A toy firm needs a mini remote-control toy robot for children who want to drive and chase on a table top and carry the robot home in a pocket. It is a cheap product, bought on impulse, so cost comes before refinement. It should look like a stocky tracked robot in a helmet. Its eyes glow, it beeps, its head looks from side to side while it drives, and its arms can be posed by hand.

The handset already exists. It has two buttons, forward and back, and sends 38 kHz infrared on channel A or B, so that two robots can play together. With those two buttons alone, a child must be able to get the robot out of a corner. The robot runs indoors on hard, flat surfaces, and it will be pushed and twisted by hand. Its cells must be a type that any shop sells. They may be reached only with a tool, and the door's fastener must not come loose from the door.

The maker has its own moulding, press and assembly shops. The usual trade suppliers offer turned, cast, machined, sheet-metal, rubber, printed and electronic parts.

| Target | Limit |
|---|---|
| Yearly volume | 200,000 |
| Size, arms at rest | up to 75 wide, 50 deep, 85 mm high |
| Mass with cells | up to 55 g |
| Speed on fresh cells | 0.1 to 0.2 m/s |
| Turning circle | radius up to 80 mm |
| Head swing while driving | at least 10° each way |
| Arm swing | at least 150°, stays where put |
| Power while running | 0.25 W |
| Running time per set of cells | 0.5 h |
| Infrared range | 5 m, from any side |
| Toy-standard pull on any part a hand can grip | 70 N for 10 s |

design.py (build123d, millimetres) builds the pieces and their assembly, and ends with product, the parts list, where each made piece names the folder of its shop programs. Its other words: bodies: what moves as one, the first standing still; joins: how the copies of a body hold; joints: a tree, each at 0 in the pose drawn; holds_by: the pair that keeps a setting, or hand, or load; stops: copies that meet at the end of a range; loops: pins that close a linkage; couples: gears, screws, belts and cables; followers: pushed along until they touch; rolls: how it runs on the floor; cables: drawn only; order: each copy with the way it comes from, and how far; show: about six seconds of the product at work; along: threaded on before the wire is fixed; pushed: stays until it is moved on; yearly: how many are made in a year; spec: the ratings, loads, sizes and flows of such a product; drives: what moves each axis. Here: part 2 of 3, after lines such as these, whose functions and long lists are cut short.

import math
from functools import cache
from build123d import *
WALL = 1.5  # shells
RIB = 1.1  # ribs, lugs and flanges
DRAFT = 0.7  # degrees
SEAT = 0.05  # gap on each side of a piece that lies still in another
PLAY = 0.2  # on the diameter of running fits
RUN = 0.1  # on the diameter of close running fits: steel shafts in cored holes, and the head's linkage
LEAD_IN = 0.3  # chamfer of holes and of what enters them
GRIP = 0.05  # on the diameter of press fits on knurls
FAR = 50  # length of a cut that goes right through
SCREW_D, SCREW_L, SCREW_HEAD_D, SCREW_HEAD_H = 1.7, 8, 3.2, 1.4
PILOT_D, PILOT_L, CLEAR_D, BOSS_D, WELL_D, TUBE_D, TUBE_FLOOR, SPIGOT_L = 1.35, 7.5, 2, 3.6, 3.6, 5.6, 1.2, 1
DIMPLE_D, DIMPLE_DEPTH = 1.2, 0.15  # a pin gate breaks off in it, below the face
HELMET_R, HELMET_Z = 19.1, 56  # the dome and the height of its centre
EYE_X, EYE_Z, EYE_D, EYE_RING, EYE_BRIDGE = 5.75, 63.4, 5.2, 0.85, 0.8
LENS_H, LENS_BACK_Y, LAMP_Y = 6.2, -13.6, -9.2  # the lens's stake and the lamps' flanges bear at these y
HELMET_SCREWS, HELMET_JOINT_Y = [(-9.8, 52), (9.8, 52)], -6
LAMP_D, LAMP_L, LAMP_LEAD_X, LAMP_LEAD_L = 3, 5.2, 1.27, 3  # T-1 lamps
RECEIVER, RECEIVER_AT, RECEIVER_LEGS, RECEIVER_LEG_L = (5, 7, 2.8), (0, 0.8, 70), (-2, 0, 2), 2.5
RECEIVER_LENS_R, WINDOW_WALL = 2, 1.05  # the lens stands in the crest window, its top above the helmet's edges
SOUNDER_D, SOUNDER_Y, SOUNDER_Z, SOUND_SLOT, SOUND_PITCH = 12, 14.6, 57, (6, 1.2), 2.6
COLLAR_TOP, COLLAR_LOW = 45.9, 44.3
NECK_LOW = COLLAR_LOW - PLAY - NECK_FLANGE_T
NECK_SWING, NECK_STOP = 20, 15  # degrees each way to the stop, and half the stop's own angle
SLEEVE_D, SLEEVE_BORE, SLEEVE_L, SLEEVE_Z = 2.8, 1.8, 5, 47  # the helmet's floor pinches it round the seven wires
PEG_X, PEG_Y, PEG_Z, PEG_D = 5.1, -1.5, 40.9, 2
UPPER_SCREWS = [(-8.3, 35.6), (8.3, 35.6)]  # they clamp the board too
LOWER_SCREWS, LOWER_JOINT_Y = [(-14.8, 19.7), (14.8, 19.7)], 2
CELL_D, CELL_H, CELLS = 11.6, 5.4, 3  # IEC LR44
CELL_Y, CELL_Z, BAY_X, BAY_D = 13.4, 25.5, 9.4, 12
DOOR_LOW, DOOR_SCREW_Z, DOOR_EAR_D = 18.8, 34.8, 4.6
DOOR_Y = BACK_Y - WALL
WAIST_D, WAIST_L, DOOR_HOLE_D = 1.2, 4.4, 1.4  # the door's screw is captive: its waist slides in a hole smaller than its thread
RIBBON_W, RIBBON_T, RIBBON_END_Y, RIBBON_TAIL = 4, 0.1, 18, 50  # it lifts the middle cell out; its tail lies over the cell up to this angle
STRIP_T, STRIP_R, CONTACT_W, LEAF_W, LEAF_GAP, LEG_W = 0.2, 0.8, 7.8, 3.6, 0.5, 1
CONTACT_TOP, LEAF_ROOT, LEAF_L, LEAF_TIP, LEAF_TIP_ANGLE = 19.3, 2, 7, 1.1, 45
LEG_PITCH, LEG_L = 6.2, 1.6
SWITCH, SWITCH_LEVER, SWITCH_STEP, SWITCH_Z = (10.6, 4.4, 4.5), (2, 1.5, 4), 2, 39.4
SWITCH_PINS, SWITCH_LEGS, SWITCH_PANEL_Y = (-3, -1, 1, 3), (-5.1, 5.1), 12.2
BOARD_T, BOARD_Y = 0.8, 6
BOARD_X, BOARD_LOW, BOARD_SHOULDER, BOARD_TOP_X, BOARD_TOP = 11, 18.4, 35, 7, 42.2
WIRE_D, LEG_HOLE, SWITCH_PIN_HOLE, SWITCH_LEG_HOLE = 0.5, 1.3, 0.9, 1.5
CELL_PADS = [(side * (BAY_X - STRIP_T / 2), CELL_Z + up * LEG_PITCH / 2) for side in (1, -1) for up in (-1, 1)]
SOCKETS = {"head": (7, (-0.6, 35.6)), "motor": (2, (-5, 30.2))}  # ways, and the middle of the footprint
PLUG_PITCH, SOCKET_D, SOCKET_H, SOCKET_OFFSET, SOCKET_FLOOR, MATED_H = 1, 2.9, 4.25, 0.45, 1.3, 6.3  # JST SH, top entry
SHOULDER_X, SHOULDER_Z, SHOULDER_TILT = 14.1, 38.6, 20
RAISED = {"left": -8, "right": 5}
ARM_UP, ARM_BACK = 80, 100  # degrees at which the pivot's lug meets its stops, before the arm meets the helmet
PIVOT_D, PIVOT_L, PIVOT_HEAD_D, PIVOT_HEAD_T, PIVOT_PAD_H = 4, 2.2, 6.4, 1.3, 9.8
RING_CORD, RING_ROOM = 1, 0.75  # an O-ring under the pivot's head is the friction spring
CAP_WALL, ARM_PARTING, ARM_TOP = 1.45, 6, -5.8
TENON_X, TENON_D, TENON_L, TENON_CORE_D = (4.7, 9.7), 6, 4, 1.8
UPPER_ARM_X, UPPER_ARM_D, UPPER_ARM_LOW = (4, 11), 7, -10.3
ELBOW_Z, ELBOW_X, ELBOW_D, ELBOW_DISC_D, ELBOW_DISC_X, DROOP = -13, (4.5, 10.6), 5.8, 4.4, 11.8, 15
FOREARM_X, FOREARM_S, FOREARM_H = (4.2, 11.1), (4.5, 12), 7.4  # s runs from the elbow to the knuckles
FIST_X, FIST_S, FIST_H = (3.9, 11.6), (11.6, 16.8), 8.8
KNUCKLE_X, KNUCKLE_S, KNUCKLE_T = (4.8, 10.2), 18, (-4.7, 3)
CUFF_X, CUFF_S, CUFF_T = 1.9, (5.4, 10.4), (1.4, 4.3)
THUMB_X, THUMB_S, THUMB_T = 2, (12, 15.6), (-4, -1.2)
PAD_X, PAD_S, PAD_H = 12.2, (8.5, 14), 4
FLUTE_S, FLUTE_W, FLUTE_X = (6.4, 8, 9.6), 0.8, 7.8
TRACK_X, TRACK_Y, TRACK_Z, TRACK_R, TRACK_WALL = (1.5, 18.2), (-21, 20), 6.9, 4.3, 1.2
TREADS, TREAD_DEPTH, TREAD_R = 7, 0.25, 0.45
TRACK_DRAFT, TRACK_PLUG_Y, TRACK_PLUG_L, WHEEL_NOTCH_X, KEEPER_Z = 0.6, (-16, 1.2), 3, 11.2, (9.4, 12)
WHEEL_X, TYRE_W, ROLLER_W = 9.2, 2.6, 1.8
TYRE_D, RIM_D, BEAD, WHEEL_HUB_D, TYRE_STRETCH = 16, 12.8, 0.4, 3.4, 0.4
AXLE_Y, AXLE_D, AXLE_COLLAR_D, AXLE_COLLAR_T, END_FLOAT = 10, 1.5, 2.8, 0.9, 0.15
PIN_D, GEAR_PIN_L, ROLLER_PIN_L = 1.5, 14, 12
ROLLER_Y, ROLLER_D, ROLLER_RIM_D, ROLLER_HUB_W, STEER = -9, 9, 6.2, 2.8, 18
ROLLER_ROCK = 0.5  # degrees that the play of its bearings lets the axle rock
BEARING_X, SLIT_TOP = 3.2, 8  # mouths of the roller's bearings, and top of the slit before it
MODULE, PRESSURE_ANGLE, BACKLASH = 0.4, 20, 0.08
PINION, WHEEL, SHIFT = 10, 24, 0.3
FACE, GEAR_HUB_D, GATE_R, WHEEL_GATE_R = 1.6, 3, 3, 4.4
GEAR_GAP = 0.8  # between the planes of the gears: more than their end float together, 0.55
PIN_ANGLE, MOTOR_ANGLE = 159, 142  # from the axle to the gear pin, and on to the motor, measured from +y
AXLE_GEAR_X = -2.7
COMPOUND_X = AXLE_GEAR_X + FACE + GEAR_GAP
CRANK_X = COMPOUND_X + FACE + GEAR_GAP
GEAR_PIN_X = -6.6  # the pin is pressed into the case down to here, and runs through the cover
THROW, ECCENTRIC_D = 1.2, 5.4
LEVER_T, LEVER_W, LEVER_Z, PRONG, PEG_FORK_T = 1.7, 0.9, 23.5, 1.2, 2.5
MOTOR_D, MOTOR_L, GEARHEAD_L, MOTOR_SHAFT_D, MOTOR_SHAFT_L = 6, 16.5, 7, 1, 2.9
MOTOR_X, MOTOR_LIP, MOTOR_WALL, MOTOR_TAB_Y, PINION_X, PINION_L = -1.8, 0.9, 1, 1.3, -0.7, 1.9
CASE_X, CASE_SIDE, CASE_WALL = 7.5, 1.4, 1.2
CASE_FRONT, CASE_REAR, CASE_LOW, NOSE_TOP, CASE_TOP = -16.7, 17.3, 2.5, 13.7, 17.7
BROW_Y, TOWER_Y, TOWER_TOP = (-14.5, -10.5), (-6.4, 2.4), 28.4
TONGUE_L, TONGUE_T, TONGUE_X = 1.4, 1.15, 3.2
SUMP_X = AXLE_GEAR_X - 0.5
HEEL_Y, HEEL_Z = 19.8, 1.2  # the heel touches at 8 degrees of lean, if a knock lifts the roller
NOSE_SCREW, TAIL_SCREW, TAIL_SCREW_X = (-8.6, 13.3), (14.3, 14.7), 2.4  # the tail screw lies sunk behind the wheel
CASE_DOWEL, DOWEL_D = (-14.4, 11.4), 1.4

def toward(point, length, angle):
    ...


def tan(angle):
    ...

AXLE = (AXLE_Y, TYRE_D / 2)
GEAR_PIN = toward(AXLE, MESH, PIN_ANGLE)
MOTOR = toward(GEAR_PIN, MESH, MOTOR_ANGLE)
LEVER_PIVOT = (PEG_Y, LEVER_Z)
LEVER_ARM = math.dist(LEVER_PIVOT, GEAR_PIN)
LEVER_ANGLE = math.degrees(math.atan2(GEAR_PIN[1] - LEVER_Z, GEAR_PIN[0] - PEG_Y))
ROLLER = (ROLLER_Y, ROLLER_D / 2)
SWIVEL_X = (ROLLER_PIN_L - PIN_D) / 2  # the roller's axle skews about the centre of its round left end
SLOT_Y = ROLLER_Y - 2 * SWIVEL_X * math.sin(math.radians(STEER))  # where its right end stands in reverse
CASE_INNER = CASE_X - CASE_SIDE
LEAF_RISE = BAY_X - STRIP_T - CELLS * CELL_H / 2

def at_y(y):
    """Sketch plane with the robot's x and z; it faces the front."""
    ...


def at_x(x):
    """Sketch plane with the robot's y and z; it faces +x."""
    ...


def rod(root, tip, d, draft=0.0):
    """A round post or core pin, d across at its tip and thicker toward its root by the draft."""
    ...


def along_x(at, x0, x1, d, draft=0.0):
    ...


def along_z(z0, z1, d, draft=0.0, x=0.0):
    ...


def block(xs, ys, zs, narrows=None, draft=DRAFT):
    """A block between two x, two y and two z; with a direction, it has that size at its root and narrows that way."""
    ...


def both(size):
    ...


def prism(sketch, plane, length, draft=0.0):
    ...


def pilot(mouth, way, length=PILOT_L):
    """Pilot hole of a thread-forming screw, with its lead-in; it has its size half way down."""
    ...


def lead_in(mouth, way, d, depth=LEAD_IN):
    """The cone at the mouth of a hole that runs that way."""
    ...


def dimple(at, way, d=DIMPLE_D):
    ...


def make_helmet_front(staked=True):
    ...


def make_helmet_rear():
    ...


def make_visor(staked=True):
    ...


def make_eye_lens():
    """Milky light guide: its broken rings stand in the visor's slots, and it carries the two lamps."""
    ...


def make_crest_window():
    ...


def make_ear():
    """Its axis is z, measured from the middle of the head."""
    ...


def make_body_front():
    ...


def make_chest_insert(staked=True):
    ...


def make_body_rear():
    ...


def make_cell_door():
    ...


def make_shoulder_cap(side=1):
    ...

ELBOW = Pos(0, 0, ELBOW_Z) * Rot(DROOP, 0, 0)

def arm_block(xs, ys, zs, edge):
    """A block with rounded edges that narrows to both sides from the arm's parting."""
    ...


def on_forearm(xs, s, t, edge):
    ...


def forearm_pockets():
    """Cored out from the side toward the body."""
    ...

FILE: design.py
def make_forearm(side=1):
    with BuildPart() as arm:
        add(arm_block(UPPER_ARM_X, both(UPPER_ARM_D / 2), (UPPER_ARM_LOW, ARM_TOP), 0.5))
        add(arm_block(ELBOW_X, both(ELBOW_D / 2), (ELBOW_Z - ELBOW_D / 2, UPPER_ARM_LOW + 1), 0.9))
        add(on_forearm((ELBOW_X[0] + 0.1, ELBOW_X[1] - 0.1), (0, FOREARM_S[0] + 1), both(ELBOW_D / 2 - 0.2), 0.6))
        add(on_forearm(FOREARM_X, FOREARM_S, both(FOREARM_H / 2), 0.9))
        add(on_forearm(FIST_X, FIST_S, both(FIST_H / 2), 1))
        add(on_forearm(KNUCKLE_X, (FIST_S[1] - 2.5, KNUCKLE_S), KNUCKLE_T, 0.5))
        add(on_forearm((CUFF_X, ARM_PARTING), CUFF_S, CUFF_T, 0.5))
        add(on_forearm((THUMB_X, ARM_PARTING), THUMB_S, THUMB_T, 0.4))
        add(on_forearm((ARM_PARTING, PAD_X), PAD_S, both(PAD_H / 2), 0.4))
        add(rod((ARM_PARTING, 0, ELBOW_Z + 0.8), (ELBOW_DISC_X, 0, ELBOW_Z + 0.8), ELBOW_DISC_D, 1))
        chamfer(arm.faces().filter_by(Axis.X).filter_by_position(Axis.X, ELBOW_DISC_X - 0.01, ELBOW_DISC_X + 0.01).edges(), 0.3)
        for s in FLUTE_S:  # flutes over the outer edge of the forearm
            add(ELBOW * rod((PAD_X, -s, FOREARM_H / 2 - 0.1), (FLUTE_X, -s, FOREARM_H / 2), FLUTE_W, 3), mode=Mode.SUBTRACT)
            add(ELBOW * rod((FOREARM_X[1], -s, FOREARM_H), (FOREARM_X[1], -s, PAD_H / 2 + 0.1), FLUTE_W), mode=Mode.SUBTRACT)
        add(arm_block(TENON_X, both(TENON_D / 2), (ARM_TOP - 1, ARM_TOP + TENON_L), 0.5))  # tenon
        add(forearm_pockets(), mode=Mode.SUBTRACT)
        if side < 0:
            whole = arm.part
            add(whole.mirror(Plane.YZ), mode=Mode.REPLACE)
    return arm.part


def make_left_shoulder_cap():
    return make_shoulder_cap(1)


def make_right_shoulder_cap():
    return make_shoulder_cap(-1)


def make_left_forearm():
    return make_forearm(1)


def make_right_forearm():
    return make_forearm(-1)


# ---------------------------------------------------------------- tracks

def track_outline(grow, treads=0.0):
    """The track from the side, about its own middle height; treads: the radius of the grooves over both ends."""
    ends = (TRACK_Y[0] + TRACK_R, TRACK_Y[1] - TRACK_R)
    with BuildSketch() as outline:
        with Locations((sum(ends) / 2, 0)):
            SlotCenterToCenter(ends[1] - ends[0], 2 * (TRACK_R + grow))
        if treads:
            pitch = 180 / TREADS
            for y, start in zip(ends, (90, -90)):
                with Locations((y, 0)), PolarLocations(TRACK_R + grow + treads - TREAD_DEPTH, TREADS, start + pitch / 2, 180):
                    Circle(treads, mode=Mode.SUBTRACT)
    return outline.sketch


def track_notches():
    """Room for the gear case and for the wheel."""
    return [block((0, CASE_X + SEAT), (CASE_FRONT - 2 * SEAT, FAR), both(FAR)), block((0, WHEEL_NOTCH_X), (AXLE_Y - TYRE_D / 2 - 0.4, FAR), both(FAR))]


def make_track():
    """Both tracks are alike: the right one is turned over."""
    x0, x1 = TRACK_X
    lean = (x1 - x0) * tan(TRACK_DRAFT)
    with BuildPart() as track:
        for x, grow, groove in ((x0, 0, TREAD_R), (x1 - 0.6, -lean, TREAD_R + lean), (x1, -lean - 0.5, TREAD_R + lean)):
            with BuildSketch(at_x(x)):
                add(track_outline(grow, groove))
        loft(ruled=True)
        add(prism(track_outline(-TRACK_WALL), at_x(x0), x1 - x0 - TRACK_WALL, TRACK_DRAFT), mode=Mode.SUBTRACT)
        add(track_notches(), mode=Mode.SUBTRACT)
        with BuildSketch(at_x(x1 - 0.5)):  # a rib across the tail
            with Locations((AXLE_Y, 0)):
                Rectangle(TRACK_WALL + 0.1, 2 * TRACK_R - TRACK_WALL)
        extrude(amount=WHEEL_NOTCH_X + 0.3 - x1 + 0.5, taper=DRAFT)
        add(block((WHEEL_X + TYRE_W / 2 + END_FLOAT, WHEEL_NOTCH_X + 0.3), (AXLE_Y - 0.5, AXLE_Y + 0.5), both(2.2)))  # its nose keeps the idler wheel on the axle
    return track.part


# ---------------------------------------------------------------- gear case

def case_outline(grow=0.0):
    with BuildSketch() as outline:
        Polygon((CASE_FRONT, CASE_LOW), (CASE_REAR, CASE_LOW), (CASE_REAR, CASE_TOP), (TOWER_Y[1], CASE_TOP), (TOWER_Y[1], TOWER_TOP), (TOWER_Y[0], TOWER_TOP),
                (TOWER_Y[0], CASE_TOP), (BROW_Y[1], CASE_TOP), (BROW_Y[0], NOSE_TOP), (CASE_FRONT, NOSE_TOP), align=None)
        if grow:
            offset(amount=grow, kind=Kind.INTERSECTION)
        fillet(outline.vertices().group_by(Axis.Y)[-1], 3.5 + grow)
        fillet([v for v in outline.vertices() if v.X > CASE_REAR - 2], 2 + grow)
    return outline.sketch


def case_notches():
    """Openings in the seam: the roller's way through the floor, and the slit behind the toes."""
    return [block((0, BEARING_X), (CASE_FRONT + CASE_WALL, ROLLER_Y + ROLLER_D / 2 + 0.6), (0, CASE_LOW + CASE_WALL + 0.3), (1, 0, 0)),
            block((0, TRACK_X[0] + 0.1), (CASE_FRONT - 1, CASE_FRONT + 2), (0, SLIT_TOP))]


def track_plug():
    """A hollow plug on the case's side; the track is bonded over it."""
    (y0, y1), root = TRACK_PLUG_Y, CASE_X - 0.2
    high = TRACK_R - TRACK_WALL - SEAT - (root - TRACK_X[0]) * tan(TRACK_DRAFT)
    with BuildPart() as plug:
        add(block((root, CASE_X + TRACK_PLUG_L), (y0, y1), (TRACK_Z - high, TRACK_Z + high), (1, 0, 0), TRACK_DRAFT))
        chamfer(plug.edges().group_by(Axis.X)[-1], LEAD_IN)
        add(block((root, CASE_X + TRACK_PLUG_L), (y0 + WALL, y1 - WALL), (TRACK_Z - high + RIB, TRACK_Z + high - RIB), (-1, 0, 0)), mode=Mode.SUBTRACT)
    return plug.part


def tongue(y, way):
    """The body shells grip it; its tip is chamfered."""
    with BuildPart() as lug:
        add(block((TONGUE_X, CASE_X), (y - way * 0.5, y + way * TONGUE_L), (NOSE_TOP - TONGUE_T, NOSE_TOP - 2 * SEAT)))
        tip = lug.faces().sort_by(Axis((0, 0, 0), (0, way, 0)))[-1]
        chamfer(tip.edges().sort_by(Axis.X)[1:], LEAD_IN)
    return lug.part


def roller_bearing(side, front):
    """The block round one end of the roller's axle, from that y back."""
    return block((side * BEARING_X, side * (CASE_INNER + 0.5)), (front, ROLLER_Y + PIN_D / 2 + CASE_WALL), (CASE_LOW + 0.5, ROLLER[1] + PIN_D / 2 + CASE_WALL), (-side, 0, 0))


def roller_slot():
    """In the case. The axle turns with the roller, so the robot's weight rolls its right end along the slot's roof:
    back to the straight end going forward, and to the front end in reverse. A side force on the roller has no lever on it."""
    with BuildPart() as slot:
        with BuildSketch(at_x(0)):
            with Locations(((ROLLER_Y + SLOT_Y) / 2, ROLLER[1])):
                SlotCenterToCenter(ROLLER_Y - SLOT_Y, PIN_D + RUN)
        extrude(amount=-CASE_INNER)
    return slot.part


def roller_pocket():
    """In the cover: it fits the axle's left end at its floor, and widens forward toward its mouth."""
    with BuildPart() as pocket:
        for x in (SWIVEL_X, 0):
            swing = (SWIVEL_X - x) * tan(STEER) + RUN
            with BuildSketch(at_x(x)):
                with Locations((ROLLER_Y - swing / 2, ROLLER[1])):
                    SlotCenterToCenter(swing, PIN_D + RUN)
        loft(ruled=True)
        extrude(pocket.faces().sort_by(Axis.X)[-1], amount=CASE_INNER - SWIVEL_X)
    return pocket.part


def case_half():
    """What the gear case and its cover share, built on the side of +x."""
    with BuildPart() as half:
        add(prism(case_outline(), at_x(0), CASE_X, 0.55))
        add(prism(case_outline(-CASE_WALL), at_x(0), CASE_INNER, 0.55), mode=Mode.SUBTRACT)
        with BuildSketch(at_x(TRACK_X[0] + 0.1)):  # closes and locates the toe of the track
            with Locations((TRACK_Y[0] + TRACK_R, TRACK_Z)):
                Circle(TRACK_R - TRACK_WALL - 2 * SEAT)
                with Locations((0.5, 0)):
                    Rectangle(FAR, FAR, align=(Align.MAX, Align.CENTER), mode=Mode.INTERSECT)
        extrude(amount=CASE_WALL)
        with BuildSketch(at_x(0)) as heel:
            Polygon((CASE_REAR - 3, CASE_LOW + 0.5), (HEEL_Y - 1.5, HEEL_Z), (HEEL_Y, HEEL_Z), (HEEL_Y, CASE_LOW), (CASE_REAR - 0.6, CASE_LOW + 3.5), (CASE_REAR - 0.8, CASE_LOW + 1), align=None)
            fillet(heel.vertices().group_by(Axis.X)[-1], 0.5)
        extrude(amount=RIB)
        add(case_notches(), mode=Mode.SUBTRACT)
        add([tongue(CASE_FRONT, -1), tongue(CASE_REAR, 1), track_plug()])
        add(along_x(AXLE, 0, FAR, AXLE_D + RUN), mode=Mode.SUBTRACT)
    return half.part


def sump(x, grow):
    """Blister in the floor round the axle gear."""
    return along_x(AXLE, 0, x, MODULE * (WHEEL + 2) + 2 * grow, DRAFT) & block(both(FAR), both(FAR), (0, CASE_LOW + CASE_WALL + (0.5 if grow < 1 else -0.3)))


def make_gear_case():
    wall, inward = -CASE_INNER - 0.5, (-1, 0, 0)
    lever_x, collar_x, pinion_x = PEG_X - LEVER_T / 2, AXLE_GEAR_X - AXLE_COLLAR_T - 2 * SEAT, AXLE_GEAR_X - 0.45
    with BuildPart() as case:
        add(case_half().mirror(Plane.YZ))
        add(sump(SUMP_X - RIB, 1.25))
        add(sump(SUMP_X, 0.25), mode=Mode.SUBTRACT)
        add(along_x(AXLE, wall, collar_x, BOSS_D + 0.2, DRAFT))
        add([along_x(AXLE, -FAR, 0, AXLE_D + RUN), lead_in((collar_x, *AXLE), inward, AXLE_D + RUN)], mode=Mode.SUBTRACT)
        add(along_x(GEAR_PIN, wall, pinion_x, BOSS_D, DRAFT))
        add([along_x(GEAR_PIN, 0, GEAR_PIN_X, PIN_D - GRIP), lead_in((pinion_x, *GEAR_PIN), inward, PIN_D - GRIP)], mode=Mode.SUBTRACT)
        add(along_x(MOTOR, wall, MOTOR_X + MOTOR_LIP, MOTOR_D + 2 * MOTOR_WALL, DRAFT))  # sleeve: the motor is glued in from outside, up to a lip
        add(along_x(MOTOR, -CASE_X, MOTOR_X, MOTOR_D + SEAT, DRAFT), mode=Mode.SUBTRACT)
        add(along_x(MOTOR, -CASE_X, 0.4 - CASE_X, MOTOR_D + SEAT, 35), mode=Mode.SUBTRACT)
        add(along_x(MOTOR, -FAR, 0, MODULE * (PINION + 2 + 2 * SHIFT) + RUN), mode=Mode.SUBTRACT)  # the pinion passes the lip
        add(along_x(LEVER_PIVOT, wall, lever_x - END_FLOAT, BOSS_D + 1.4, DRAFT))  # shoulder of the lever's pivot
        add(block((wall, -2 * SEAT), (PEG_Y, TOWER_Y[1] - 0.5), (LEVER_Z - 2.2, LEVER_Z + 2.2), (1, 0, 0)))  # and its web
        for at in (NOSE_SCREW, LEVER_PIVOT):  # screw bosses, cored from outside
            add(along_x(at, wall, CASE_INNER, BOSS_D, DRAFT))
            add(pilot((CASE_INNER, *at), inward), mode=Mode.SUBTRACT)
            add(along_x(at, -CASE_X, CASE_INNER - PILOT_L - 1, 1.6 if at == NOSE_SCREW else 2.6, DRAFT), mode=Mode.SUBTRACT)
        add(along_x(TAIL_SCREW, wall, 0, BOSS_D + 1, DRAFT))
        add(pilot((0, *TAIL_SCREW), inward, CASE_X - CASE_WALL), mode=Mode.SUBTRACT)
        add(roller_bearing(-1, CASE_FRONT + 0.5))
        add(roller_slot(), mode=Mode.SUBTRACT)
        add(along_x(CASE_DOWEL, wall, 0, DOWEL_D + 2, DRAFT))
        add([along_x(CASE_DOWEL, 0, -2.8, DOWEL_D + PLAY), lead_in((0, *CASE_DOWEL), inward, DOWEL_D + PLAY)], mode=Mode.SUBTRACT)
    return case.part


def lever_way():
    return block((0, CASE_INNER), (TOWER_Y[0] + CASE_WALL + 0.3, GEAR_PIN[0] + 1.6), (CASE_TOP - 2, FAR), (1, 0, 0))


def make_gear_cover():
    wall, outward = CASE_INNER + 0.5, (1, 0, 0)
    with BuildPart() as cover:
        add(case_half())
        add(sump(RIB, 1.25))
        add(lever_way(), mode=Mode.SUBTRACT)
        add(along_x(TAIL_SCREW, wall, 0, TUBE_D, DRAFT))
        add(along_x(TAIL_SCREW, CASE_X, TAIL_SCREW_X, WELL_D, DRAFT), mode=Mode.SUBTRACT)
        add([along_x(at, 0, FAR, CLEAR_D) for at in (NOSE_SCREW, TAIL_SCREW, LEVER_PIVOT)], mode=Mode.SUBTRACT)
        add(along_x(GEAR_PIN, 0, FAR, PIN_D + SEAT), mode=Mode.SUBTRACT)
        add([lead_in((CASE_INNER, *GEAR_PIN), outward, PIN_D + SEAT), lead_in((CASE_INNER, *AXLE), outward, AXLE_D + RUN)], mode=Mode.SUBTRACT)
        add(roller_bearing(1, ROLLER_Y - PIN_D - CASE_WALL - 0.2))
        add(roller_pocket(), mode=Mode.SUBTRACT)
        add(along_x(CASE_DOWEL, wall, 0, DOWEL_D + 2, DRAFT))
        add(along_x(CASE_DOWEL, 0, -2, DOWEL_D))
        chamfer(cover.edges().group_by(Axis.X)[0], LEAD_IN)
    return cover.part


# ---------------------------------------------------------------- drive and steering; gears and wheels turn about their z

@cache
def teeth(count, shift):
    """Involute teeth, one of them on +x."""
    pitch = MODULE * count / 2
    base, root, tip = pitch * math.cos(math.radians(PRESSURE_ANGLE)), pitch + MODULE * (shift - 1.25), pitch + MODULE * (shift + 1)

    def involute(r):
        angle = math.acos(min(base / r, 1))
        return math.degrees(math.tan(angle) - angle)

    thick = math.degrees((MODULE * (math.pi / 2 + 2 * shift * tan(PRESSURE_ANGLE)) - BACKLASH * count / (PINION + WHEEL)) / (2 * pitch)) + involute(pitch)
    with BuildSketch() as tooth:
        with BuildLine():
            up, down = ([toward((0, 0), r, way * (thick - involute(r))) for r in (base, (base + tip) / 2, tip)] for way in (-1, 1))
            ThreePointArc(*up)
            Line(up[-1], down[-1])
            ThreePointArc(*down)
            Polyline(down[0], toward((0, 0), root - 0.2, thick), toward((0, 0), root - 0.2, -thick), up[0])
        make_face()
    with BuildSketch() as outline:
        Circle(root)
        with PolarLocations(0, count):
            add(tooth.sketch)
    return outline.sketch


def bore(d, mouth):
    """The hole for a shaft that enters from below, at this z."""
    return [along_z(-FAR, FAR, d), lead_in((0, 0, mouth), (0, 0, 1), d, LEAD_IN / 2)]


def make_motor_pinion():
    with BuildPart() as gear:
        add(prism(teeth(PINION, SHIFT), Plane.XY, PINION_L))
        add(bore(MOTOR_SHAFT_D - GRIP, 0), mode=Mode.SUBTRACT)
    return gear.part


def make_compound_gear():
    low = -FACE - GEAR_GAP - 0.3
    with BuildPart() as gear:
        add(prism(teeth(WHEEL, -SHIFT), Plane.XY, FACE))
        add(prism(teeth(PINION, SHIFT), Plane.XY, low))
        add([*bore(PIN_D + RUN, low), dimple((GATE_R, 0, FACE), (0, 0, -1))], mode=Mode.SUBTRACT)
    return gear.part


def make_axle_gear():
    """It is pressed against the axle's collar; its hub stops the take-off pinion."""
    with BuildPart() as gear:
        add(prism(teeth(WHEEL, -SHIFT), Plane.XY, FACE))
        add(along_z(FACE, CRANK_X - AXLE_GEAR_X, GEAR_HUB_D - RUN, DRAFT))
        add([*bore(AXLE_D - GRIP, 0), dimple((GATE_R, 0, 0), (0, 0, 1))], mode=Mode.SUBTRACT)
    return gear.part


def make_take_off_pinion():
    with BuildPart() as gear:
        add(prism(teeth(PINION, SHIFT), Plane.XY, FACE))
        add(bore(AXLE_D - GRIP, 0), mode=Mode.SUBTRACT)
    return gear.part


CRANK_TOP = CASE_INNER - END_FLOAT - CRANK_X
CRANK_GATE = (THROW, ECCENTRIC_D / 2 - DIMPLE_D / 2 - 0.3, CRANK_TOP)


def make_crank_gear():
    low = PLAY - GEAR_GAP
    with BuildPart() as gear:
        add(prism(teeth(WHEEL, -SHIFT), Plane.XY, FACE))
        add(along_z(0, low, GEAR_HUB_D))  # thrust boss
        add(along_z(FACE, CRANK_TOP, ECCENTRIC_D, x=THROW))
        add(along_z(CRANK_TOP, FACE - 0.4, 1.5, DRAFT, x=THROW + 1.1), mode=Mode.SUBTRACT)  # cores the eccentric out
        add([*bore(PIN_D + RUN, low), dimple(CRANK_GATE, (0, 0, -1))], mode=Mode.SUBTRACT)
    return gear.part


def make_head_lever():
    """Its x and y are the robot's y and z, measured from the pivot. Both arms are leaf springs: they give when a hand turns the head."""
    slot, peg_slot, up, hub = ECCENTRIC_D + RUN, PEG_D + RUN, PEG_Z - LEVER_Z, BOSS_D / 2 + 1.3
    with BuildPart() as lever:
        with BuildSketch() as outline:
            Circle(hub)
            Rectangle(LEVER_W, up - 2, align=(Align.CENTER, Align.MIN))
            with Locations(Rot(0, 0, LEVER_ANGLE)):
                Rectangle(LEVER_ARM - THROW, LEVER_W, align=(Align.MIN, Align.CENTER))
                with Locations((LEVER_ARM - THROW - 0.2, 0)):
                    Circle(slot / 2 + PRONG)
                    Rectangle(2 * THROW + 1, slot + 2 * PRONG, align=(Align.MIN, Align.CENTER))
                    Circle(slot / 2, mode=Mode.SUBTRACT)
                    Rectangle(FAR, slot, align=(Align.MIN, Align.CENTER), mode=Mode.SUBTRACT)
            fillet([v for v in outline.vertices() if abs(math.hypot(v.X, v.Y) - hub) < 0.01 and abs(v.Y) > 1], 1)
            Circle((BOSS_D + RUN + SEAT) / 2, mode=Mode.SUBTRACT)
        extrude(amount=LEVER_T)
        with BuildSketch(Plane.XY.offset(LEVER_T)):  # the peg's fork is wider: the peg moves inward as the head turns
            with Locations((0, up - 0.8)):
                RectangleRounded(peg_slot + 2 * PRONG + 0.4, 3.6, 0.5)
            with Locations((0, up + 0.6)):
                Rectangle(peg_slot + 0.5, 4, mode=Mode.SUBTRACT)
            with Locations(*[(side * (peg_slot / 2 + 0.65), up) for side in (-1, 1)]):  # round noses, so that the fork can lean on the peg
                Circle(0.65)
        extrude(amount=-PEG_FORK_T)
    return lever.part


def make_axle():
    # knurled under the driven wheel and the gears, drawn plain, simplified; the gears go on over the idler wheel's smooth end
    with BuildPart() as axle:
        Cylinder(AXLE_D / 2, 2 * WHEEL_X + TYRE_W)
        chamfer(axle.edges().filter_by(GeomType.CIRCLE), 0.2)
        add(along_z(AXLE_GEAR_X - AXLE_COLLAR_T, AXLE_GEAR_X, AXLE_COLLAR_D))
    return axle.part


def wheel_form(hole):
    r, half, inner = RIM_D / 2, TYRE_W / 2, CASE_X + END_FLOAT - WHEEL_X
    with BuildPart() as wheel:
        with BuildSketch(Plane.XZ):
            Polygon((0, inner), (WHEEL_HUB_D / 2, inner), (WHEEL_HUB_D / 2 + 0.1, half - RIB), (r - RIB, half - RIB), (r - RIB + 0.1, -half),
                    (r, -half), (r, -0.6), (r + BEAD, -0.2), (r + BEAD, 0.2), (r, 0.6), (r, half), (0, half), align=None)
        revolve(axis=Axis.Z)
        add([*bore(hole, inner), dimple((WHEEL_GATE_R, 0, half), (0, 0, -1))], mode=Mode.SUBTRACT)
    return wheel.part


def make_wheel():
    """The driven one, pressed on flush with the axle's end; it is the outer wheel of the turn."""
    return wheel_form(AXLE_D - GRIP)


def make_idler_wheel():
    """It runs loose on the axle, so that no tyre scrubs in the turn."""
    return wheel_form(AXLE_D + RUN)


def tyre_form(d, rim_d, width):
    """A tyre with a groove for the rim's bead."""
    # drawn as moulded: stretched on its rim it is some 0.3 larger
    r, half = (rim_d - TYRE_STRETCH) / 2, width / 2
    with BuildPart() as tyre:
        with BuildSketch(Plane.XZ) as section:
            Polygon((r, -half), (d / 2, -half), (d / 2, half), (r, half), (r, 0.6), (r + BEAD, 0.2), (r + BEAD, -0.2), (r, -0.6), align=None)
            fillet(section.vertices().group_by(Axis.X)[-1], 0.6)
        revolve(axis=Axis.Z)
    return tyre.part


def make_tyre():
    """Shore 60 A; on a blocked robot it slips before the motor stalls."""
    return tyre_form(TYRE_D, RIM_D, TYRE_W)


def make_roller_tyre():
    """Shore 50 A."""
    return tyre_form(ROLLER_D, ROLLER_RIM_D, ROLLER_W)


def make_roller():
    r, half, hub, hole = ROLLER_RIM_D / 2, ROLLER_W / 2, WHEEL_HUB_D / 2, (PIN_D - GRIP) / 2
    side = [(hole, ROLLER_HUB_W / 2 - LEAD_IN / 2), (hole + LEAD_IN / 2, ROLLER_HUB_W / 2), (hub, ROLLER_HUB_W / 2), (hub, half), (r, half), (r, 0.6), (r + BEAD, 0.2)]
    with BuildPart() as roller:
        with BuildSketch(Plane.XZ):
            Polygon(*[(x, -z) for x, z in side], *side[::-1], align=None)
        revolve(axis=Axis.Z)
    return roller.part


# ---------------------------------------------------------------- electrics

LEAF_BEND = STRIP_R + STRIP_T / 2
LEAF_ANGLE = math.degrees(math.asin((LEAF_RISE - LEAF_BEND * (LEAF_RISE / LEAF_L) ** 2) / LEAF_L))


def contact_frame():
    """The flat part of a contact: a bar, and two rails that end in solder legs. x runs toward the board."""
    shoulder, rail = CONTACT_TOP - BOARD_Y, LEAF_W / 2 + LEAF_GAP
    half = [(0, CONTACT_W / 2), (shoulder, CONTACT_W / 2), (shoulder, (LEG_PITCH + LEG_W) / 2), (shoulder + LEG_L, (LEG_PITCH + LEG_W) / 2),
            (shoulder + LEG_L, (LEG_PITCH - LEG_W) / 2), (shoulder, (LEG_PITCH - LEG_W) / 2),
            (shoulder, rail), (LEAF_ROOT - LEAF_GAP, rail), (LEAF_ROOT - LEAF_GAP, LEAF_W / 2), (LEAF_ROOT, LEAF_W / 2)]
    return [(x, -y) for x, y in half] + half[::-1]


def make_cell_contact():
    with BuildLine() as path:  # the leaf as the cells press it
        root = JernArc((LEAF_ROOT, STRIP_T / 2), (1, 0), LEAF_BEND, LEAF_ANGLE)
        leaf = PolarLine(root @ 1, LEAF_L, LEAF_ANGLE)
        knuckle = JernArc(leaf @ 1, leaf % 1, LEAF_BEND, -LEAF_TIP_ANGLE)
        PolarLine(knuckle @ 1, LEAF_TIP, LEAF_ANGLE - LEAF_TIP_ANGLE)
    with BuildPart() as contact:
        with BuildSketch():
            Polygon(*contact_frame(), align=None)
        extrude(amount=STRIP_T)
        with BuildSketch(at_x(LEAF_ROOT)):
            Rectangle(LEAF_W, STRIP_T, align=(Align.CENTER, Align.MIN))
        sweep(path=Plane.XZ * path.wire())
    return contact.part


BOARD_OUTLINE = [(-BOARD_X, BOARD_LOW), (BOARD_X, BOARD_LOW), (BOARD_X, BOARD_SHOULDER), (BOARD_TOP_X, BOARD_TOP), (-BOARD_TOP_X, BOARD_TOP), (-BOARD_X, BOARD_SHOULDER)]


def make_board():
    holes = [(UPPER_SCREWS, CLEAR_D), (CELL_PADS, LEG_HOLE),
             ([(x, SWITCH_Z) for x in SWITCH_PINS], SWITCH_PIN_HOLE), ([(x, SWITCH_Z) for x in SWITCH_LEGS], SWITCH_LEG_HOLE)]
    with BuildPart() as board:
        with BuildSketch():
            Polygon(*BOARD_OUTLINE, align=None)
            for places, d in holes:
                with Locations(*places):
                    Circle(d / 2, mode=Mode.SUBTRACT)
        extrude(amount=BOARD_T)
    return board.part


# ---------------------------------------------------------------- bought parts

def make_motor():
    """Coreless motor with its planetary head; the shaft leaves along +z."""
    with BuildPart() as motor:
        add(along_z(0, -GEARHEAD_L, MOTOR_D))
        add(along_z(-GEARHEAD_L, -MOTOR_L, MOTOR_D - 2 * SEAT))
        chamfer(motor.edges().group_by(Axis.Z)[0] + motor.edges().group_by(Axis.Z)[-1], 0.2)
        add(along_z(0, -GEARHEAD_L, MOTOR_SHAFT_D + SEAT), mode=Mode.SUBTRACT)
        for y in both(MOTOR_TAB_Y):  # solder pads on the brush cap
            add(block(both(0.6), (y - 0.5, y + 0.5), (-MOTOR_L, -MOTOR_L - 0.2)))
    return motor.part


def make_motor_shaft():
    with BuildPart() as shaft:
        add(along_z(SEAT - GEARHEAD_L, MOTOR_SHAFT_L, MOTOR_SHAFT_D))
        chamfer(shaft.edges().group_by(Axis.Z)[-1], 0.1)
    return shaft.part


def make_gear_pin():
    with BuildPart() as pin:
        add(along_z(0, GEAR_PIN_L, PIN_D))
        chamfer(pin.edges().filter_by(GeomType.CIRCLE), 0.2)
    return pin.part


def make_roller_pin():
    with BuildPart() as pin:
        with BuildSketch(Plane.XZ):
            SlotOverall(ROLLER_PIN_L, PIN_D, rotation=90)
            Rectangle(PIN_D, ROLLER_PIN_L, align=(Align.MIN, Align.CENTER), mode=Mode.INTERSECT)
        revolve(axis=Axis.Z)
    return pin.part


def make_screw():
    with BuildPart() as screw:
        with BuildSketch(Plane.XZ):
            with BuildLine():
                Polyline((SCREW_HEAD_D / 2, 0.8), (SCREW_HEAD_D / 2, 0), (SCREW_D / 2, 0), (SCREW_D / 2, 1.36 - SCREW_L), (0.15, -SCREW_L),
                         (0, -SCREW_L), (0, SCREW_HEAD_H), (1.1, SCREW_HEAD_H))
                RadiusArc((1.1, SCREW_HEAD_H), (SCREW_HEAD_D / 2, 0.8), 0.7)
            make_face()
        revolve(axis=Axis.Z)
        with Locations((0, 0, SCREW_HEAD_H)):  # cross recess
            Box(1.7, 0.4, 1.6, mode=Mode.SUBTRACT)
            Box(0.4, 1.7, 1.6, mode=Mode.SUBTRACT)
    return screw.part


def make_door_screw():
    with BuildPart() as screw:
        add(make_screw())
        add(block(both(SCREW_D), both(SCREW_D), (0, -SCREW_L)), mode=Mode.SUBTRACT)
        add(along_z(-WAIST_L, -SCREW_L, SCREW_D))
        chamfer(screw.edges().group_by(Axis.Z)[0], LEAD_IN)
        add(along_z(0, -WAIST_L, WAIST_D))
    return screw.part

def make_ribbon():
    """Its x and y are the robot's y and z, from the cells' axis. It is glued to the bay's roof, and runs round behind the middle cell."""
    r, straight = BAY_D / 2, RIBBON_END_Y - CELL_Y
    with BuildPart() as ribbon:
        with BuildSketch():
            with BuildLine():
                inner = r - RIBBON_T
                CenterArc((0, 0), r, 90, 270 + RIBBON_TAIL)
                CenterArc((0, 0), inner, 90, 270 + RIBBON_TAIL)
                Line(toward((0, 0), r, RIBBON_TAIL), toward((0, 0), inner, RIBBON_TAIL))
                Polyline((0, r), toward((0, r), straight, 1), toward((0, inner), straight, 1), (0, inner))
            make_face()
        extrude(amount=RIBBON_W / 2, both=True)
    return ribbon.part


def plug_nose(ways, low, top, tight=0.0):
    """The part of a plug that enters its socket; two ribs on one side key it."""
    half = ((ways + 0.8) * PLUG_PITCH + tight) / 2
    with BuildPart() as nose:
        add(block(both(half), (-0.85, 0.85), (low, top)))
        add([block((side * half, side * (half + 0.3)), (-0.85, -0.2), (low, top)) for side in (-1, 1)])
    return nose.part


def make_socket(ways):
    with BuildPart() as socket:
        Box((ways + 2) * PLUG_PITCH, SOCKET_D, SOCKET_H, align=(Align.CENTER, Align.CENTER, Align.MIN))
        add(plug_nose(ways, SOCKET_FLOOR, SOCKET_H), mode=Mode.SUBTRACT)
        with Locations((0, -SOCKET_D / 2 - 0.35, 0.1)), GridLocations(PLUG_PITCH, 0, ways, 1):  # solder tails
            Box(0.2, 0.7, 0.2)
    return socket.part


def make_plug(ways):
    with BuildPart() as plug:
        add(plug_nose(ways, SOCKET_FLOOR, SOCKET_H, GRIP))
        chamfer(plug.faces().sort_by(Axis.Z)[0].edges().filter_by(Axis.X).sort_by(Axis.Y)[-1], LEAD_IN)
        add(block(both((ways + 1.8) * PLUG_PITCH / 2), both(SOCKET_D / 2 - SEAT), (SOCKET_H, MATED_H)))  # grip
    return plug.part


def make_friction_ring():
    with BuildPart() as ring:
        Torus((PIVOT_D + RING_CORD) / 2, RING_CORD / 2)
    return ring.part


def make_wire_sleeve():
    with BuildPart() as sleeve:
        Cylinder(SLEEVE_D / 2, SLEEVE_L)
        Hole(SLEEVE_BORE / 2)
    return sleeve.part


def make_cell():
    """LR44: the can is the plus pole, at z = 0."""
    with BuildPart() as cell:
        add(along_z(0, CELL_H - 0.5, CELL_D))
        fillet(cell.edges().filter_by(GeomType.CIRCLE), 0.4)
        add(along_z(CELL_H - 0.5, CELL_H, 8.6, 20))
    return cell.part


def make_switch():
    length, width, height = SWITCH
    with BuildPart() as switch:
        with Locations((0, 0, height / 2)):
            Box(length - 0.4, width - 0.4, height)  # base
        with Locations((0, 0, height / 2 + 0.4)):
            Box(length, width, height - 0.8)  # steel frame
        with Locations((0, 0, height)):
            Box(SWITCH_LEVER[0] + 2 * SWITCH_STEP + 0.2, SWITCH_LEVER[1] + 0.2, 2, mode=Mode.SUBTRACT)
        with Locations(*[(x, 0, -1.2) for x in SWITCH_PINS]):
            Box(0.6, 0.4, 4)
        with Locations(*[(x, 0, -1) for x in SWITCH_LEGS]):
            Box(0.3, 1.1, 4)
    return switch.part


def make_switch_lever():
    with BuildPart() as lever:
        with Locations((-SWITCH_STEP, 0, SWITCH[2] - 0.95)):
            Box(*SWITCH_LEVER[:2], SWITCH_LEVER[2] + 0.95, align=(Align.CENTER, Align.CENTER, Align.MIN))
    return lever.part


def make_lamp():
    with BuildPart() as lamp:
        add(along_z(0, 1, LAMP_D + 0.8))
        add(along_z(1, LAMP_L, LAMP_D))
        fillet(lamp.edges().group_by(Axis.Z)[-1], LAMP_D / 2 - 0.1)
        with Locations((-LAMP_LEAD_X, 0, -LAMP_LEAD_L / 2), (LAMP_LEAD_X, 0, -LAMP_LEAD_L / 2)):
            Box(0.5, 0.5, LAMP_LEAD_L)
    return lamp.part


def make_receiver():
    """It lies on its back, lens up, its three clipped legs to the front."""
    w, d, h = RECEIVER
    with BuildPart() as receiver:
        Box(w, d, h, align=(Align.CENTER, Align.CENTER, Align.MIN))
        add(Solid.make_sphere(RECEIVER_LENS_R, Plane((0, 0.5, h))))
        with Locations(*[(x, -d / 2 - RECEIVER_LEG_L / 2, h / 2) for x in RECEIVER_LEGS]):
            Box(0.5, RECEIVER_LEG_L, 0.4)
    return receiver.part


def make_sounder():
    with BuildPart() as sounder:
        add(along_z(0, 0.2, SOUNDER_D))  # brass disc
        add(along_z(0.2, 0.4, SOUNDER_D * 0.75))  # ceramic
    return sounder.part


# ---------------------------------------------------------------- the robot put together

def on_x(at, x, turn=0.0):
    """A piece that turns about its z, set on an axis along x."""
    return Location(Plane((x, *at), x_dir=(0, 1, 0), z_dir=(1, 0, 0))) * Rot(0, 0, turn)


def facing(at, way):
    return Location(Plane(at, x_dir=(0, 0, 1) if way[0] else (1, 0, 0), z_dir=way))


def in_mesh(turn, count, line, other):
    """How a gear must be turned to mesh with one that is turned so; line is the direction from that one to it."""
    return line + 180 + 180 / other - (turn - line) * count / other


def shoulder(side, name):
    return Pos(side * SHOULDER_X, 0, SHOULDER_Z) * Rot(0, -side * SHOULDER_TILT, 0) * Rot(-RAISED[name], 0, 0)


def shoulder_axis(side):
    """Turning about it raises the arm."""
    return [-math.cos(math.radians(SHOULDER_TILT)), 0, -side * math.sin(math.radians(SHOULDER_TILT))]


def on_board(name):
    x, z = SOCKETS[name][1]
    return Location(at_y(BOARD_Y - BOARD_T)) * Pos(x, z + SOCKET_OFFSET)


LAMP_BACK_Y = LAMP_Y + 1
ARMS = [(1, 1, "left"), (2, -1, "right")]  # number, side, name

if __name__ == "__main__":
    ear, track, tyre, screw, cell, contact, lamp = make_ear(), make_track(), make_tyre(), make_screw(), make_cell(), make_cell_contact(), make_lamp()
    ring, here, back = make_friction_ring(), Location(), (0, 1, 0)
    axle_gear_turn = in_mesh(0, PINION, PIN_ANGLE + 180, WHEEL)
    assembly = Compound(children=[
        here * make_body_front(),  # Body front-1
        here * make_body_rear(),  # Body rear-1
        here * make_chest_insert(),  # Chest insert-1
        here * make_cell_door(),  # Cell door-1
        here * make_helmet_front(),  # Helmet front-1
        here * make_helmet_rear(),  # Helmet rear-1
        here * make_visor(),  # Visor-1
        here * make_eye_lens(),  # Eye lens-1
        here * make_crest_window(),  # Crest window-1
        *[facing((0, 0, HELMET_Z), (side, 0, 0)) * ear for side in (-1, 1)],  # Ear cap
        *[facing((x, LAMP_BACK_Y, EYE_Z), (0, -1, 0)) * lamp for x in both(EYE_X)],  # Eye LED
        Pos(RECEIVER_AT) * make_receiver(),  # Infrared receiver-1
        facing((0, SOUNDER_Y, SOUNDER_Z), (0, -1, 0)) * make_sounder(),  # Sounder-1
        Pos(0, 0, SLEEVE_Z) * make_wire_sleeve(),  # Wire sleeve-1
        shoulder(1, "left") * make_left_shoulder_cap(),  # Left shoulder cap-1
        shoulder(1, "left") * make_left_forearm(),  # Left forearm-1
        shoulder(-1, "right") * make_right_shoulder_cap(),  # Right shoulder cap-1
        shoulder(-1, "right") * make_right_forearm(),  # Right forearm-1
        *[shoulder(side, name) * facing((-side * (PIVOT_L + RING_ROOM / 2), 0, 0), (side, 0, 0)) * ring for _, side, name in ARMS],  # Friction ring
        *[Pos(0, 0, TRACK_Z) * Rot(0, turn, 0) * track for turn in (180, 0)],  # Track
        here * make_gear_case(),  # Gear case-1
        here * make_gear_cover(),  # Gear cover-1
        on_x(MOTOR, MOTOR_X) * make_motor(),  # Motor-1
        on_x(MOTOR, MOTOR_X) * make_motor_shaft(),  # Motor shaft-1
        on_x(MOTOR, PINION_X, in_mesh(0, WHEEL, MOTOR_ANGLE, PINION)) * make_motor_pinion(),  # Motor pinion-1
        on_x(GEAR_PIN, GEAR_PIN_X) * make_gear_pin(),  # Gear pin-1
        on_x(GEAR_PIN, COMPOUND_X) * make_compound_gear(),  # Compound gear-1
        on_x(GEAR_PIN, CRANK_X, LEVER_ANGLE) * make_crank_gear(),  # Crank gear-1
        on_x(AXLE, 0) * make_axle(),  # Axle-1
        on_x(AXLE, AXLE_GEAR_X, axle_gear_turn) * make_axle_gear(),  # Axle gear-1
        on_x(AXLE, CRANK_X, in_mesh(LEVER_ANGLE, WHEEL, PIN_ANGLE + 180, PINION)) * make_take_off_pinion(),  # Take-off pinion-1
        on_x(LEVER_PIVOT, PEG_X - LEVER_T / 2) * make_head_lever(),  # Head lever-1
        facing((-WHEEL_X, *AXLE), (-1, 0, 0)) * make_wheel(),  # Wheel-1
        facing((WHEEL_X, *AXLE), (1, 0, 0)) * make_idler_wheel(),  # Idler wheel-1
        *[facing((side * WHEEL_X, *AXLE), (side, 0, 0)) * tyre for side in (-1, 1)],  # Tyre
        on_x(ROLLER, 0) * make_roller(),  # Roller-1
        on_x(ROLLER, 0) * make_roller_tyre(),  # Roller tyre-1
        on_x(ROLLER, 0) * make_roller_pin(),  # Roller pin-1
        Location(at_y(BOARD_Y)) * make_board(),  # Board-1
        on_board("head") * make_socket(SOCKETS["head"][0]),  # Head socket-1
        on_board("head") * make_plug(SOCKETS["head"][0]),  # Head plug-1
        on_board("motor") * make_socket(SOCKETS["motor"][0]),  # Motor socket-1
        on_board("motor") * make_plug(SOCKETS["motor"][0]),  # Motor plug-1
        facing((0, BOARD_Y, SWITCH_Z), back) * make_switch(),  # Switch-1
        facing((0, BOARD_Y, SWITCH_Z), back) * make_switch_lever(),  # Switch lever-1
        *[Location(Plane((side * BAY_X, CONTACT_TOP, CELL_Z), x_dir=(0, -1, 0), z_dir=(-side, 0, 0))) * contact for side in (1, -1)],  # Cell contact
        *[facing(((CELLS / 2 - k) * CELL_H, CELL_Y, CELL_Z), (-1, 0, 0)) * cell for k in range(CELLS)],  # Cell
        *[facing((x, HELMET_JOINT_Y + TUBE_FLOOR, z), back) * screw for x, z in HELMET_SCREWS],  # Screw
        *[facing((x, BOARD_Y + TUBE_FLOOR, z), back) * screw for x, z in UPPER_SCREWS],  # Screw
        *[facing((x, LOWER_JOINT_Y + TUBE_FLOOR, z), back) * screw for x, z in LOWER_SCREWS],  # Screw
        *[facing((CASE_X, *at), (1, 0, 0)) * screw for at in (NOSE_SCREW, LEVER_PIVOT)],  # Screw
        facing((TAIL_SCREW_X, *TAIL_SCREW), (1, 0, 0)) * screw,  # Screw
        facing((0, DOOR_Y, DOOR_SCREW_Z), back) * make_door_screw(),  # Door screw-1
        on_x((CELL_Y, CELL_Z), 0) * make_ribbon(),  # Cell ribbon-1
    ])


LANES = [toward((0, 0), WIRE_D + 0.1, angle) for angle in (180, 240, 300, 120, 60, 0)]  # six wires lie round a seventh
LANES.insert(3, (0, 0))


def wire(colour, *through):
    return {"d": WIRE_D, "finish": f"{colour} plastic", "through": [list(point) for point in through]}


def at_plug(name, k):
    """Where wire k leaves its plug."""
    ways, (x, z) = SOCKETS[name]
    return [x + (k - (ways - 1) / 2) * PLUG_PITCH, BOARD_Y - BOARD_T - MATED_H, z + SOCKET_OFFSET]


def head_wire(k, colour, *in_head):
    """From its plug through a slack loop in the belly and up the neck, free to twist as the head swings."""
    x, y, z = at_plug("head", k)
    return wire(colour, ("body", [x, y, z], [0, -1, 0]), ("body", [x, y - 4, z - 1.5], [0, -1, 0]), ("body", [x * 0.7, y - 7, z + 1.5], [0, 0, 1]),
                ("body", [LANES[k][0] + x / 4, y - 3, z + 4 - LANES[k][1]], [0, 1, 0]), ("body", [*LANES[k], NECK_LOW], [0, 0, 1]),
                *[("head", [*LANES[k], SLEEVE_Z + end], [0, 0, 1]) for end in both(SLEEVE_L / 2)], *in_head)


def motor_wire(k, colour):
    """From the motor's tail up the side of the gear case, and in a loop over it to the plug."""
    x, plug_y, z = at_plug("motor", k)
    y, height, end = MOTOR[0], MOTOR[1] + (MOTOR_TAB_Y, -MOTOR_TAB_Y)[k], MOTOR_X - MOTOR_L - 0.2
    return wire(colour, ("body", [end - WIRE_D / 2, y, height], [0, 1, 0]), ("body", [-15, 3.5 + k, height], [1, 0, 0]), ("body", [-11 + k / 2, 0.5, 18], [0, -0.3, 1]),
                ("body", [-9.5 + k * 0.6, -2 - k, z - 4], [0, -0.5, 1]), ("body", [x - 2.5, plug_y - 4 - k, z], [1, 0, 0]), ("body", [x, plug_y, z], [0, 1, 0]))


def to_lamp(x, lead):
    return ("head", [x + lead * LAMP_LEAD_X, LAMP_BACK_Y + LAMP_LEAD_L - 0.4, EYE_Z - 0.3], [0, 0, 1])


def to_receiver(leg):
    return ("head", [RECEIVER_LEGS[leg], RECEIVER_AT[1] - RECEIVER[1] / 2 - RECEIVER_LEG_L + 0.4, RECEIVER_AT[2] + RECEIVER[2] / 2 - 0.2], [0, 0, 1])


def lamp_link(lead, colour):
    y, z = LAMP_BACK_Y + 1.6 + 0.4 * lead, EYE_Z - 0.3
    return wire(colour, ("head", [-EYE_X + lead * LAMP_LEAD_X, y, z], [0, 0, -1]), ("head", [lead * LAMP_LEAD_X, y, z - 4], [1, 0, 0]),
                ("head", [EYE_X + lead * LAMP_LEAD_X, y, z], [0, 0, 1]))


def made(name, material, finish, **more):
    return {name: {"folder": name.lower().replace(" ", "_").replace("-", "_"), "material": material, "finish": finish, **more}}


def put(names, way=None, travel=30, **more):
    return {"put": names.split(", "), **({"from": list(way), "travel": travel} if way else {}), **more}


BLUE, DARK, WHITE, ACETAL = "#1b9fdc plastic", "#27272b plastic", "#e9e9e4 plastic", "acetal (POM)"
MOTOR_NAME = "coreless gear motor 6 x 16.5 with two-stage planetary gearhead 26.4:1, knurled shaft 1, 3 V, 1240 rpm, 0.06 A rated, 0.23 A stalled"
SWITCH_NAME = "slide switch SP3T, 3 positions, 10.6 x 4.4, 2 mm travel, lever 4"
RIGHT, LEFT, FRONT, BACK, UP, DOWN = (1, 0, 0), (-1, 0, 0), (0, -1, 0), (0, 1, 0), (0, 0, 1), (0, 0, -1)
RATIO = (WHEEL / PINION) ** 2
EFFICIENCY = 0.75
MOTOR_OHMS, BALLAST_OHMS, MOTOR_IDLE_A, MOTOR_STALL_A, MOTOR_STALL_NM = 13, 22, 0.03, 0.23, 0.0019
RATED_A, PEAK_A, RUNNING_RPM = 0.06, 0.088, 1070  # on new cells, behind the ballast resistor


def axle_torque(amps):
    return MOTOR_STALL_NM * (amps - MOTOR_IDLE_A) / (MOTOR_STALL_A - MOTOR_IDLE_A) * RATIO * EFFICIENCY


product = {
    "name": "Mini infrared toy robot",
    "yearly": 200000,
    "pieces": {
        **made("Body front", "ABS", BLUE),
        **made("Body rear", "ABS", BLUE),
        **made("Chest insert", "ABS", DARK, set=True),
        **made("Cell door", "ABS", BLUE),
        **made("Helmet front", "ABS", BLUE, set=True),
        **made("Helmet rear", "ABS", BLUE),
        **made("Visor", "ABS", "#1c1c20 plastic", set=True),
        **made("Eye lens", "PS", "#c9d2d8 plastic"),
        **made("Crest window", "PC", "#4a0d1c plastic"),
        **made("Ear cap", "ABS", DARK),
        **made("Left shoulder cap", "ABS", BLUE),
        **made("Right shoulder cap", "ABS", BLUE),
        **made("Left forearm", "ABS", DARK),
        **made("Right forearm", "ABS", DARK),
        **made("Track", "ABS", DARK),
        **made("Gear case", "ABS", BLUE),
        **made("Gear cover", "ABS", BLUE),
        **made("Motor pinion", "PA6", WHITE),
        **made("Compound gear", ACETAL, WHITE),
        **made("Axle gear", "PA6", WHITE),
        **made("Take-off pinion", ACETAL, WHITE),
        **made("Crank gear", "PA6", WHITE),
        **made("Head lever", ACETAL, WHITE),
        **made("Wheel", ACETAL, WHITE),
        **made("Idler wheel", ACETAL, WHITE),
        **made("Tyre", "TPE", "#8d9498 rubber"),
        **made("Roller tyre", "silicone", "#b4bfc6 rubber"),
        **made("Roller", "PA6", "#c9d2d8 plastic"),
        **made("Axle", "cold-heading steel C10C", "nickel"),
        **made("Cell contact", "stainless spring steel 301", "nickel", flexible=True),
        **made("Board", "FR4", "green"),
        "Motor": {"bought": MOTOR_NAME, "material": "steel, nickel plated", "finish": "nickel", "grams": 1.25},
        "Motor shaft": {"bought": MOTOR_NAME, "material": "stainless steel", "finish": "steel", "grams": 0.05},
        "Switch": {"bought": SWITCH_NAME, "material": "zinc steel", "finish": "zinc steel", "grams": 0.46},
        "Switch lever": {"bought": SWITCH_NAME, "material": "pom", "finish": "black plastic", "grams": 0.04},
        "Cell": {"bought": "alkaline button cell LR44, 1.5 V, 0.12 Ah", "material": "steel, nickel plated", "finish": "nickel", "grams": 1.95},
        "Eye LED": {"bought": "white LED 3 mm, 3 V 5 mA, leads clipped", "material": "epoxy", "finish": "clear", "grams": 0.1},
        "Infrared receiver": {"bought": "infrared receiver 38 kHz, 2.7 to 5.5 V, 1 mA, three leads", "material": "epoxy", "finish": "black plastic", "grams": 0.3},
        "Sounder": {"bought": "piezo sounder disc 12 mm, 5 V 1 mA", "material": "brass", "finish": "brass", "grams": 0.25},
        "Gear pin": {"bought": f"toy gear shaft {PIN_D} x {GEAR_PIN_L}, length within 0.1, knurled at one end", "material": "steel, nickel plated", "finish": "nickel", "grams": 0.19},
        "Roller pin": {"bought": f"toy axle pin {PIN_D} x {ROLLER_PIN_L}, round ends, knurled in the middle", "material": "steel, nickel plated", "finish": "nickel", "grams": 0.16},
        "Friction ring": {"bought": f"ORING {PIVOT_D}x{RING_CORD}"},
        "Wire sleeve": {"bought": f"silicone sleeve, bore {SLEEVE_BORE}, wall 0.5, cut to {SLEEVE_L}", "material": "silicone", "finish": "black rubber", "grams": 0.02},
        "Head socket": {"bought": "board socket JST SH BM07B-SRSS-TB, 7 ways, 1 A", "material": "PA6", "finish": WHITE, "grams": 0.13},
        "Head plug": {"bought": "crimp plug JST SH SHR-07V-S, 7 ways, keyed, 1 A", "material": "PA6", "finish": WHITE, "grams": 0.08},
        "Motor socket": {"bought": "board socket JST SH BM02B-SRSS-TB, 2 ways, 1 A", "material": "PA6", "finish": WHITE, "grams": 0.06},
        "Motor plug": {"bought": "crimp plug JST SH SHR-02V-S, 2 ways, keyed, 1 A", "material": "PA6", "finish": WHITE, "grams": 0.03},
        "Cell ribbon": {"bought": f"polyester ribbon {RIBBON_W} x {RIBBON_T}, cut to 38", "material": "fabric", "finish": "red fabric", "grams": 0.02},
        "Screw": {"bought": f"TAPPING {SCREW_D}x{SCREW_L}"},
        "Door screw": {"bought": f"captive thread-forming screw {SCREW_D} x {SCREW_L}, pan head, waisted to {WAIST_D}", "material": "zinc steel", "finish": "zinc steel", "grams": 0.17,
                       "threads": [{"male": True, "d": SCREW_D, "pitch": -0.6, "from": [0, 0, -WAIST_L], "to": [0, 0, -SCREW_L]}]},
    },
    "bodies": {
        "body": ["Body front-1"],
        "head": ["Helmet front-1", "Helmet rear-1", "Visor-1", "Eye lens-1", "Crest window-1", "Ear cap-1", "Ear cap-2",
                 "Eye LED-1", "Eye LED-2", "Infrared receiver-1", "Sounder-1", "Wire sleeve-1", "Screw-1", "Screw-2"],
        "left arm": ["Left shoulder cap-1", "Left forearm-1", "Friction ring-1"],
        "right arm": ["Right shoulder cap-1", "Right forearm-1", "Friction ring-2"],
        "drive axle": ["Axle-1", "Axle gear-1", "Take-off pinion-1", "Wheel-1", "Tyre-1"],
        "idler wheel": ["Idler wheel-1", "Tyre-2"],
        "compound gear": ["Compound gear-1"],
        "motor output": ["Motor shaft-1", "Motor pinion-1"],
        "crank gear": ["Crank gear-1"],
        "head lever": ["Head lever-1"],
        "front roller": ["Roller pin-1", "Roller-1", "Roller tyre-1"],
        "switch lever": ["Switch lever-1"],
    },
    "joins": [
        ["Chest insert-1", "Body front-1", "stake"], ["Helmet front-1", "Visor-1", "stake"], ["Visor-1", "Eye lens-1", "stake"],
        ["Eye LED-1", "Eye lens-1", "glue"], ["Eye LED-2", "Eye lens-1", "glue"], ["Wire sleeve-1", "Helmet front-1", "clamp"],
        ["Infrared receiver-1", "Crest window-1", "glue"], ["Sounder-1", "Helmet rear-1", "glue"],
        ["Left forearm-1", "Left shoulder cap-1", "glue"], ["Right forearm-1", "Right shoulder cap-1", "glue"],
        ["Motor-1", "Gear case-1", "glue"], ["Motor pinion-1", "Motor shaft-1", "press"],
        ["Axle gear-1", "Axle-1", "press"], ["Take-off pinion-1", "Axle-1", "press"], ["Wheel-1", "Axle-1", "press"],
        ["Tyre-1", "Wheel-1", "press"], ["Tyre-2", "Idler wheel-1", "press"], ["Roller tyre-1", "Roller-1", "press"],  # stretched over a bead
        ["Roller-1", "Roller pin-1", "press"], ["Gear pin-1", "Gear case-1", "press"],
        ["Track-1", "Gear case-1", "glue"], ["Track-2", "Gear cover-1", "glue"], ["Cell ribbon-1", "Body rear-1", "glue"],
        ["Head socket-1", "Board-1", "solder"], ["Motor socket-1", "Board-1", "solder"], ["Head plug-1", "Head socket-1", "press"], ["Motor plug-1", "Motor socket-1", "press"],
        ["Switch-1", "Board-1", "solder"], ["Cell contact-1", "Board-1", "solder"], ["Cell contact-2", "Board-1", "solder"],
    ],
    "joints": [
        {"name": "axle", "type": "hinge", "on": "body", "moves": "drive axle", "at": [0, *AXLE], "axis": RIGHT},
        {"name": "compound", "type": "hinge", "on": "body", "moves": "compound gear", "at": [COMPOUND_X, *GEAR_PIN], "axis": RIGHT},
        {"name": "motor", "type": "hinge", "on": "body", "moves": "motor output", "at": [MOTOR_X, *MOTOR], "axis": RIGHT},
        {"name": "crank", "type": "hinge", "on": "body", "moves": "crank gear", "at": [CRANK_X, *GEAR_PIN], "axis": RIGHT},
        {"name": "lever", "type": "hinge", "on": "body", "moves": "head lever", "at": [PEG_X, *LEVER_PIVOT], "axis": RIGHT},
        {"name": "neck", "type": "hinge", "on": "body", "moves": "head", "at": [0, 0, (COLLAR_LOW + COLLAR_TOP) / 2], "axis": UP, "range": both(NECK_SWING)},
        {"name": "idler", "type": "hinge", "on": "body", "moves": "idler wheel", "at": [WHEEL_X, *AXLE], "axis": RIGHT},
        # the roller turns with its axle, which rolls along its slot: straight going forward, skewed in reverse, always to the same side
        {"name": "steering", "type": "ball", "on": "body", "moves": "front roller", "at": [SWIVEL_X, *ROLLER], "axis": RIGHT,
         "range": {"tilt": [0, STEER], "lean": both(ROLLER_ROCK)}, "holds_by": "load"},
        *[{"name": f"{name} shoulder", "type": "hinge", "on": "body", "moves": f"{name} arm", "at": [side * SHOULDER_X, 0, SHOULDER_Z], "axis": shoulder_axis(side),
           "range": [-ARM_BACK - RAISED[name], ARM_UP - RAISED[name]], "holds_by": [f"Friction ring-{k}", "Body front-1"]} for k, side, name in ARMS],
        {"name": "switch", "type": "slide", "on": "body", "moves": "switch lever", "at": [0, BOARD_Y + SWITCH[2], SWITCH_Z], "axis": RIGHT, "range": [0, 2 * SWITCH_STEP]},
    ],
    "stops": [
        *[{"joint": "neck", "at": at, "between": ["Helmet rear-1", "Body rear-1"]} for at in both(NECK_SWING)],
        *[{"joint": "steering.tilt", "at": at, "between": ["Roller pin-1", "Gear case-1"]} for at in (0, STEER)],
        *[{"joint": f"{name} shoulder", "at": at - RAISED[name], "between": [f"{name.capitalize()} shoulder cap-1", shell]}
          for name in RAISED for at, shell in ((ARM_UP, "Body rear-1"), (-ARM_BACK, "Body front-1"))],
        *[{"joint": "switch", "at": at, "between": ["Switch lever-1", "Switch-1"]} for at in (0, 2 * SWITCH_STEP)],
    ],
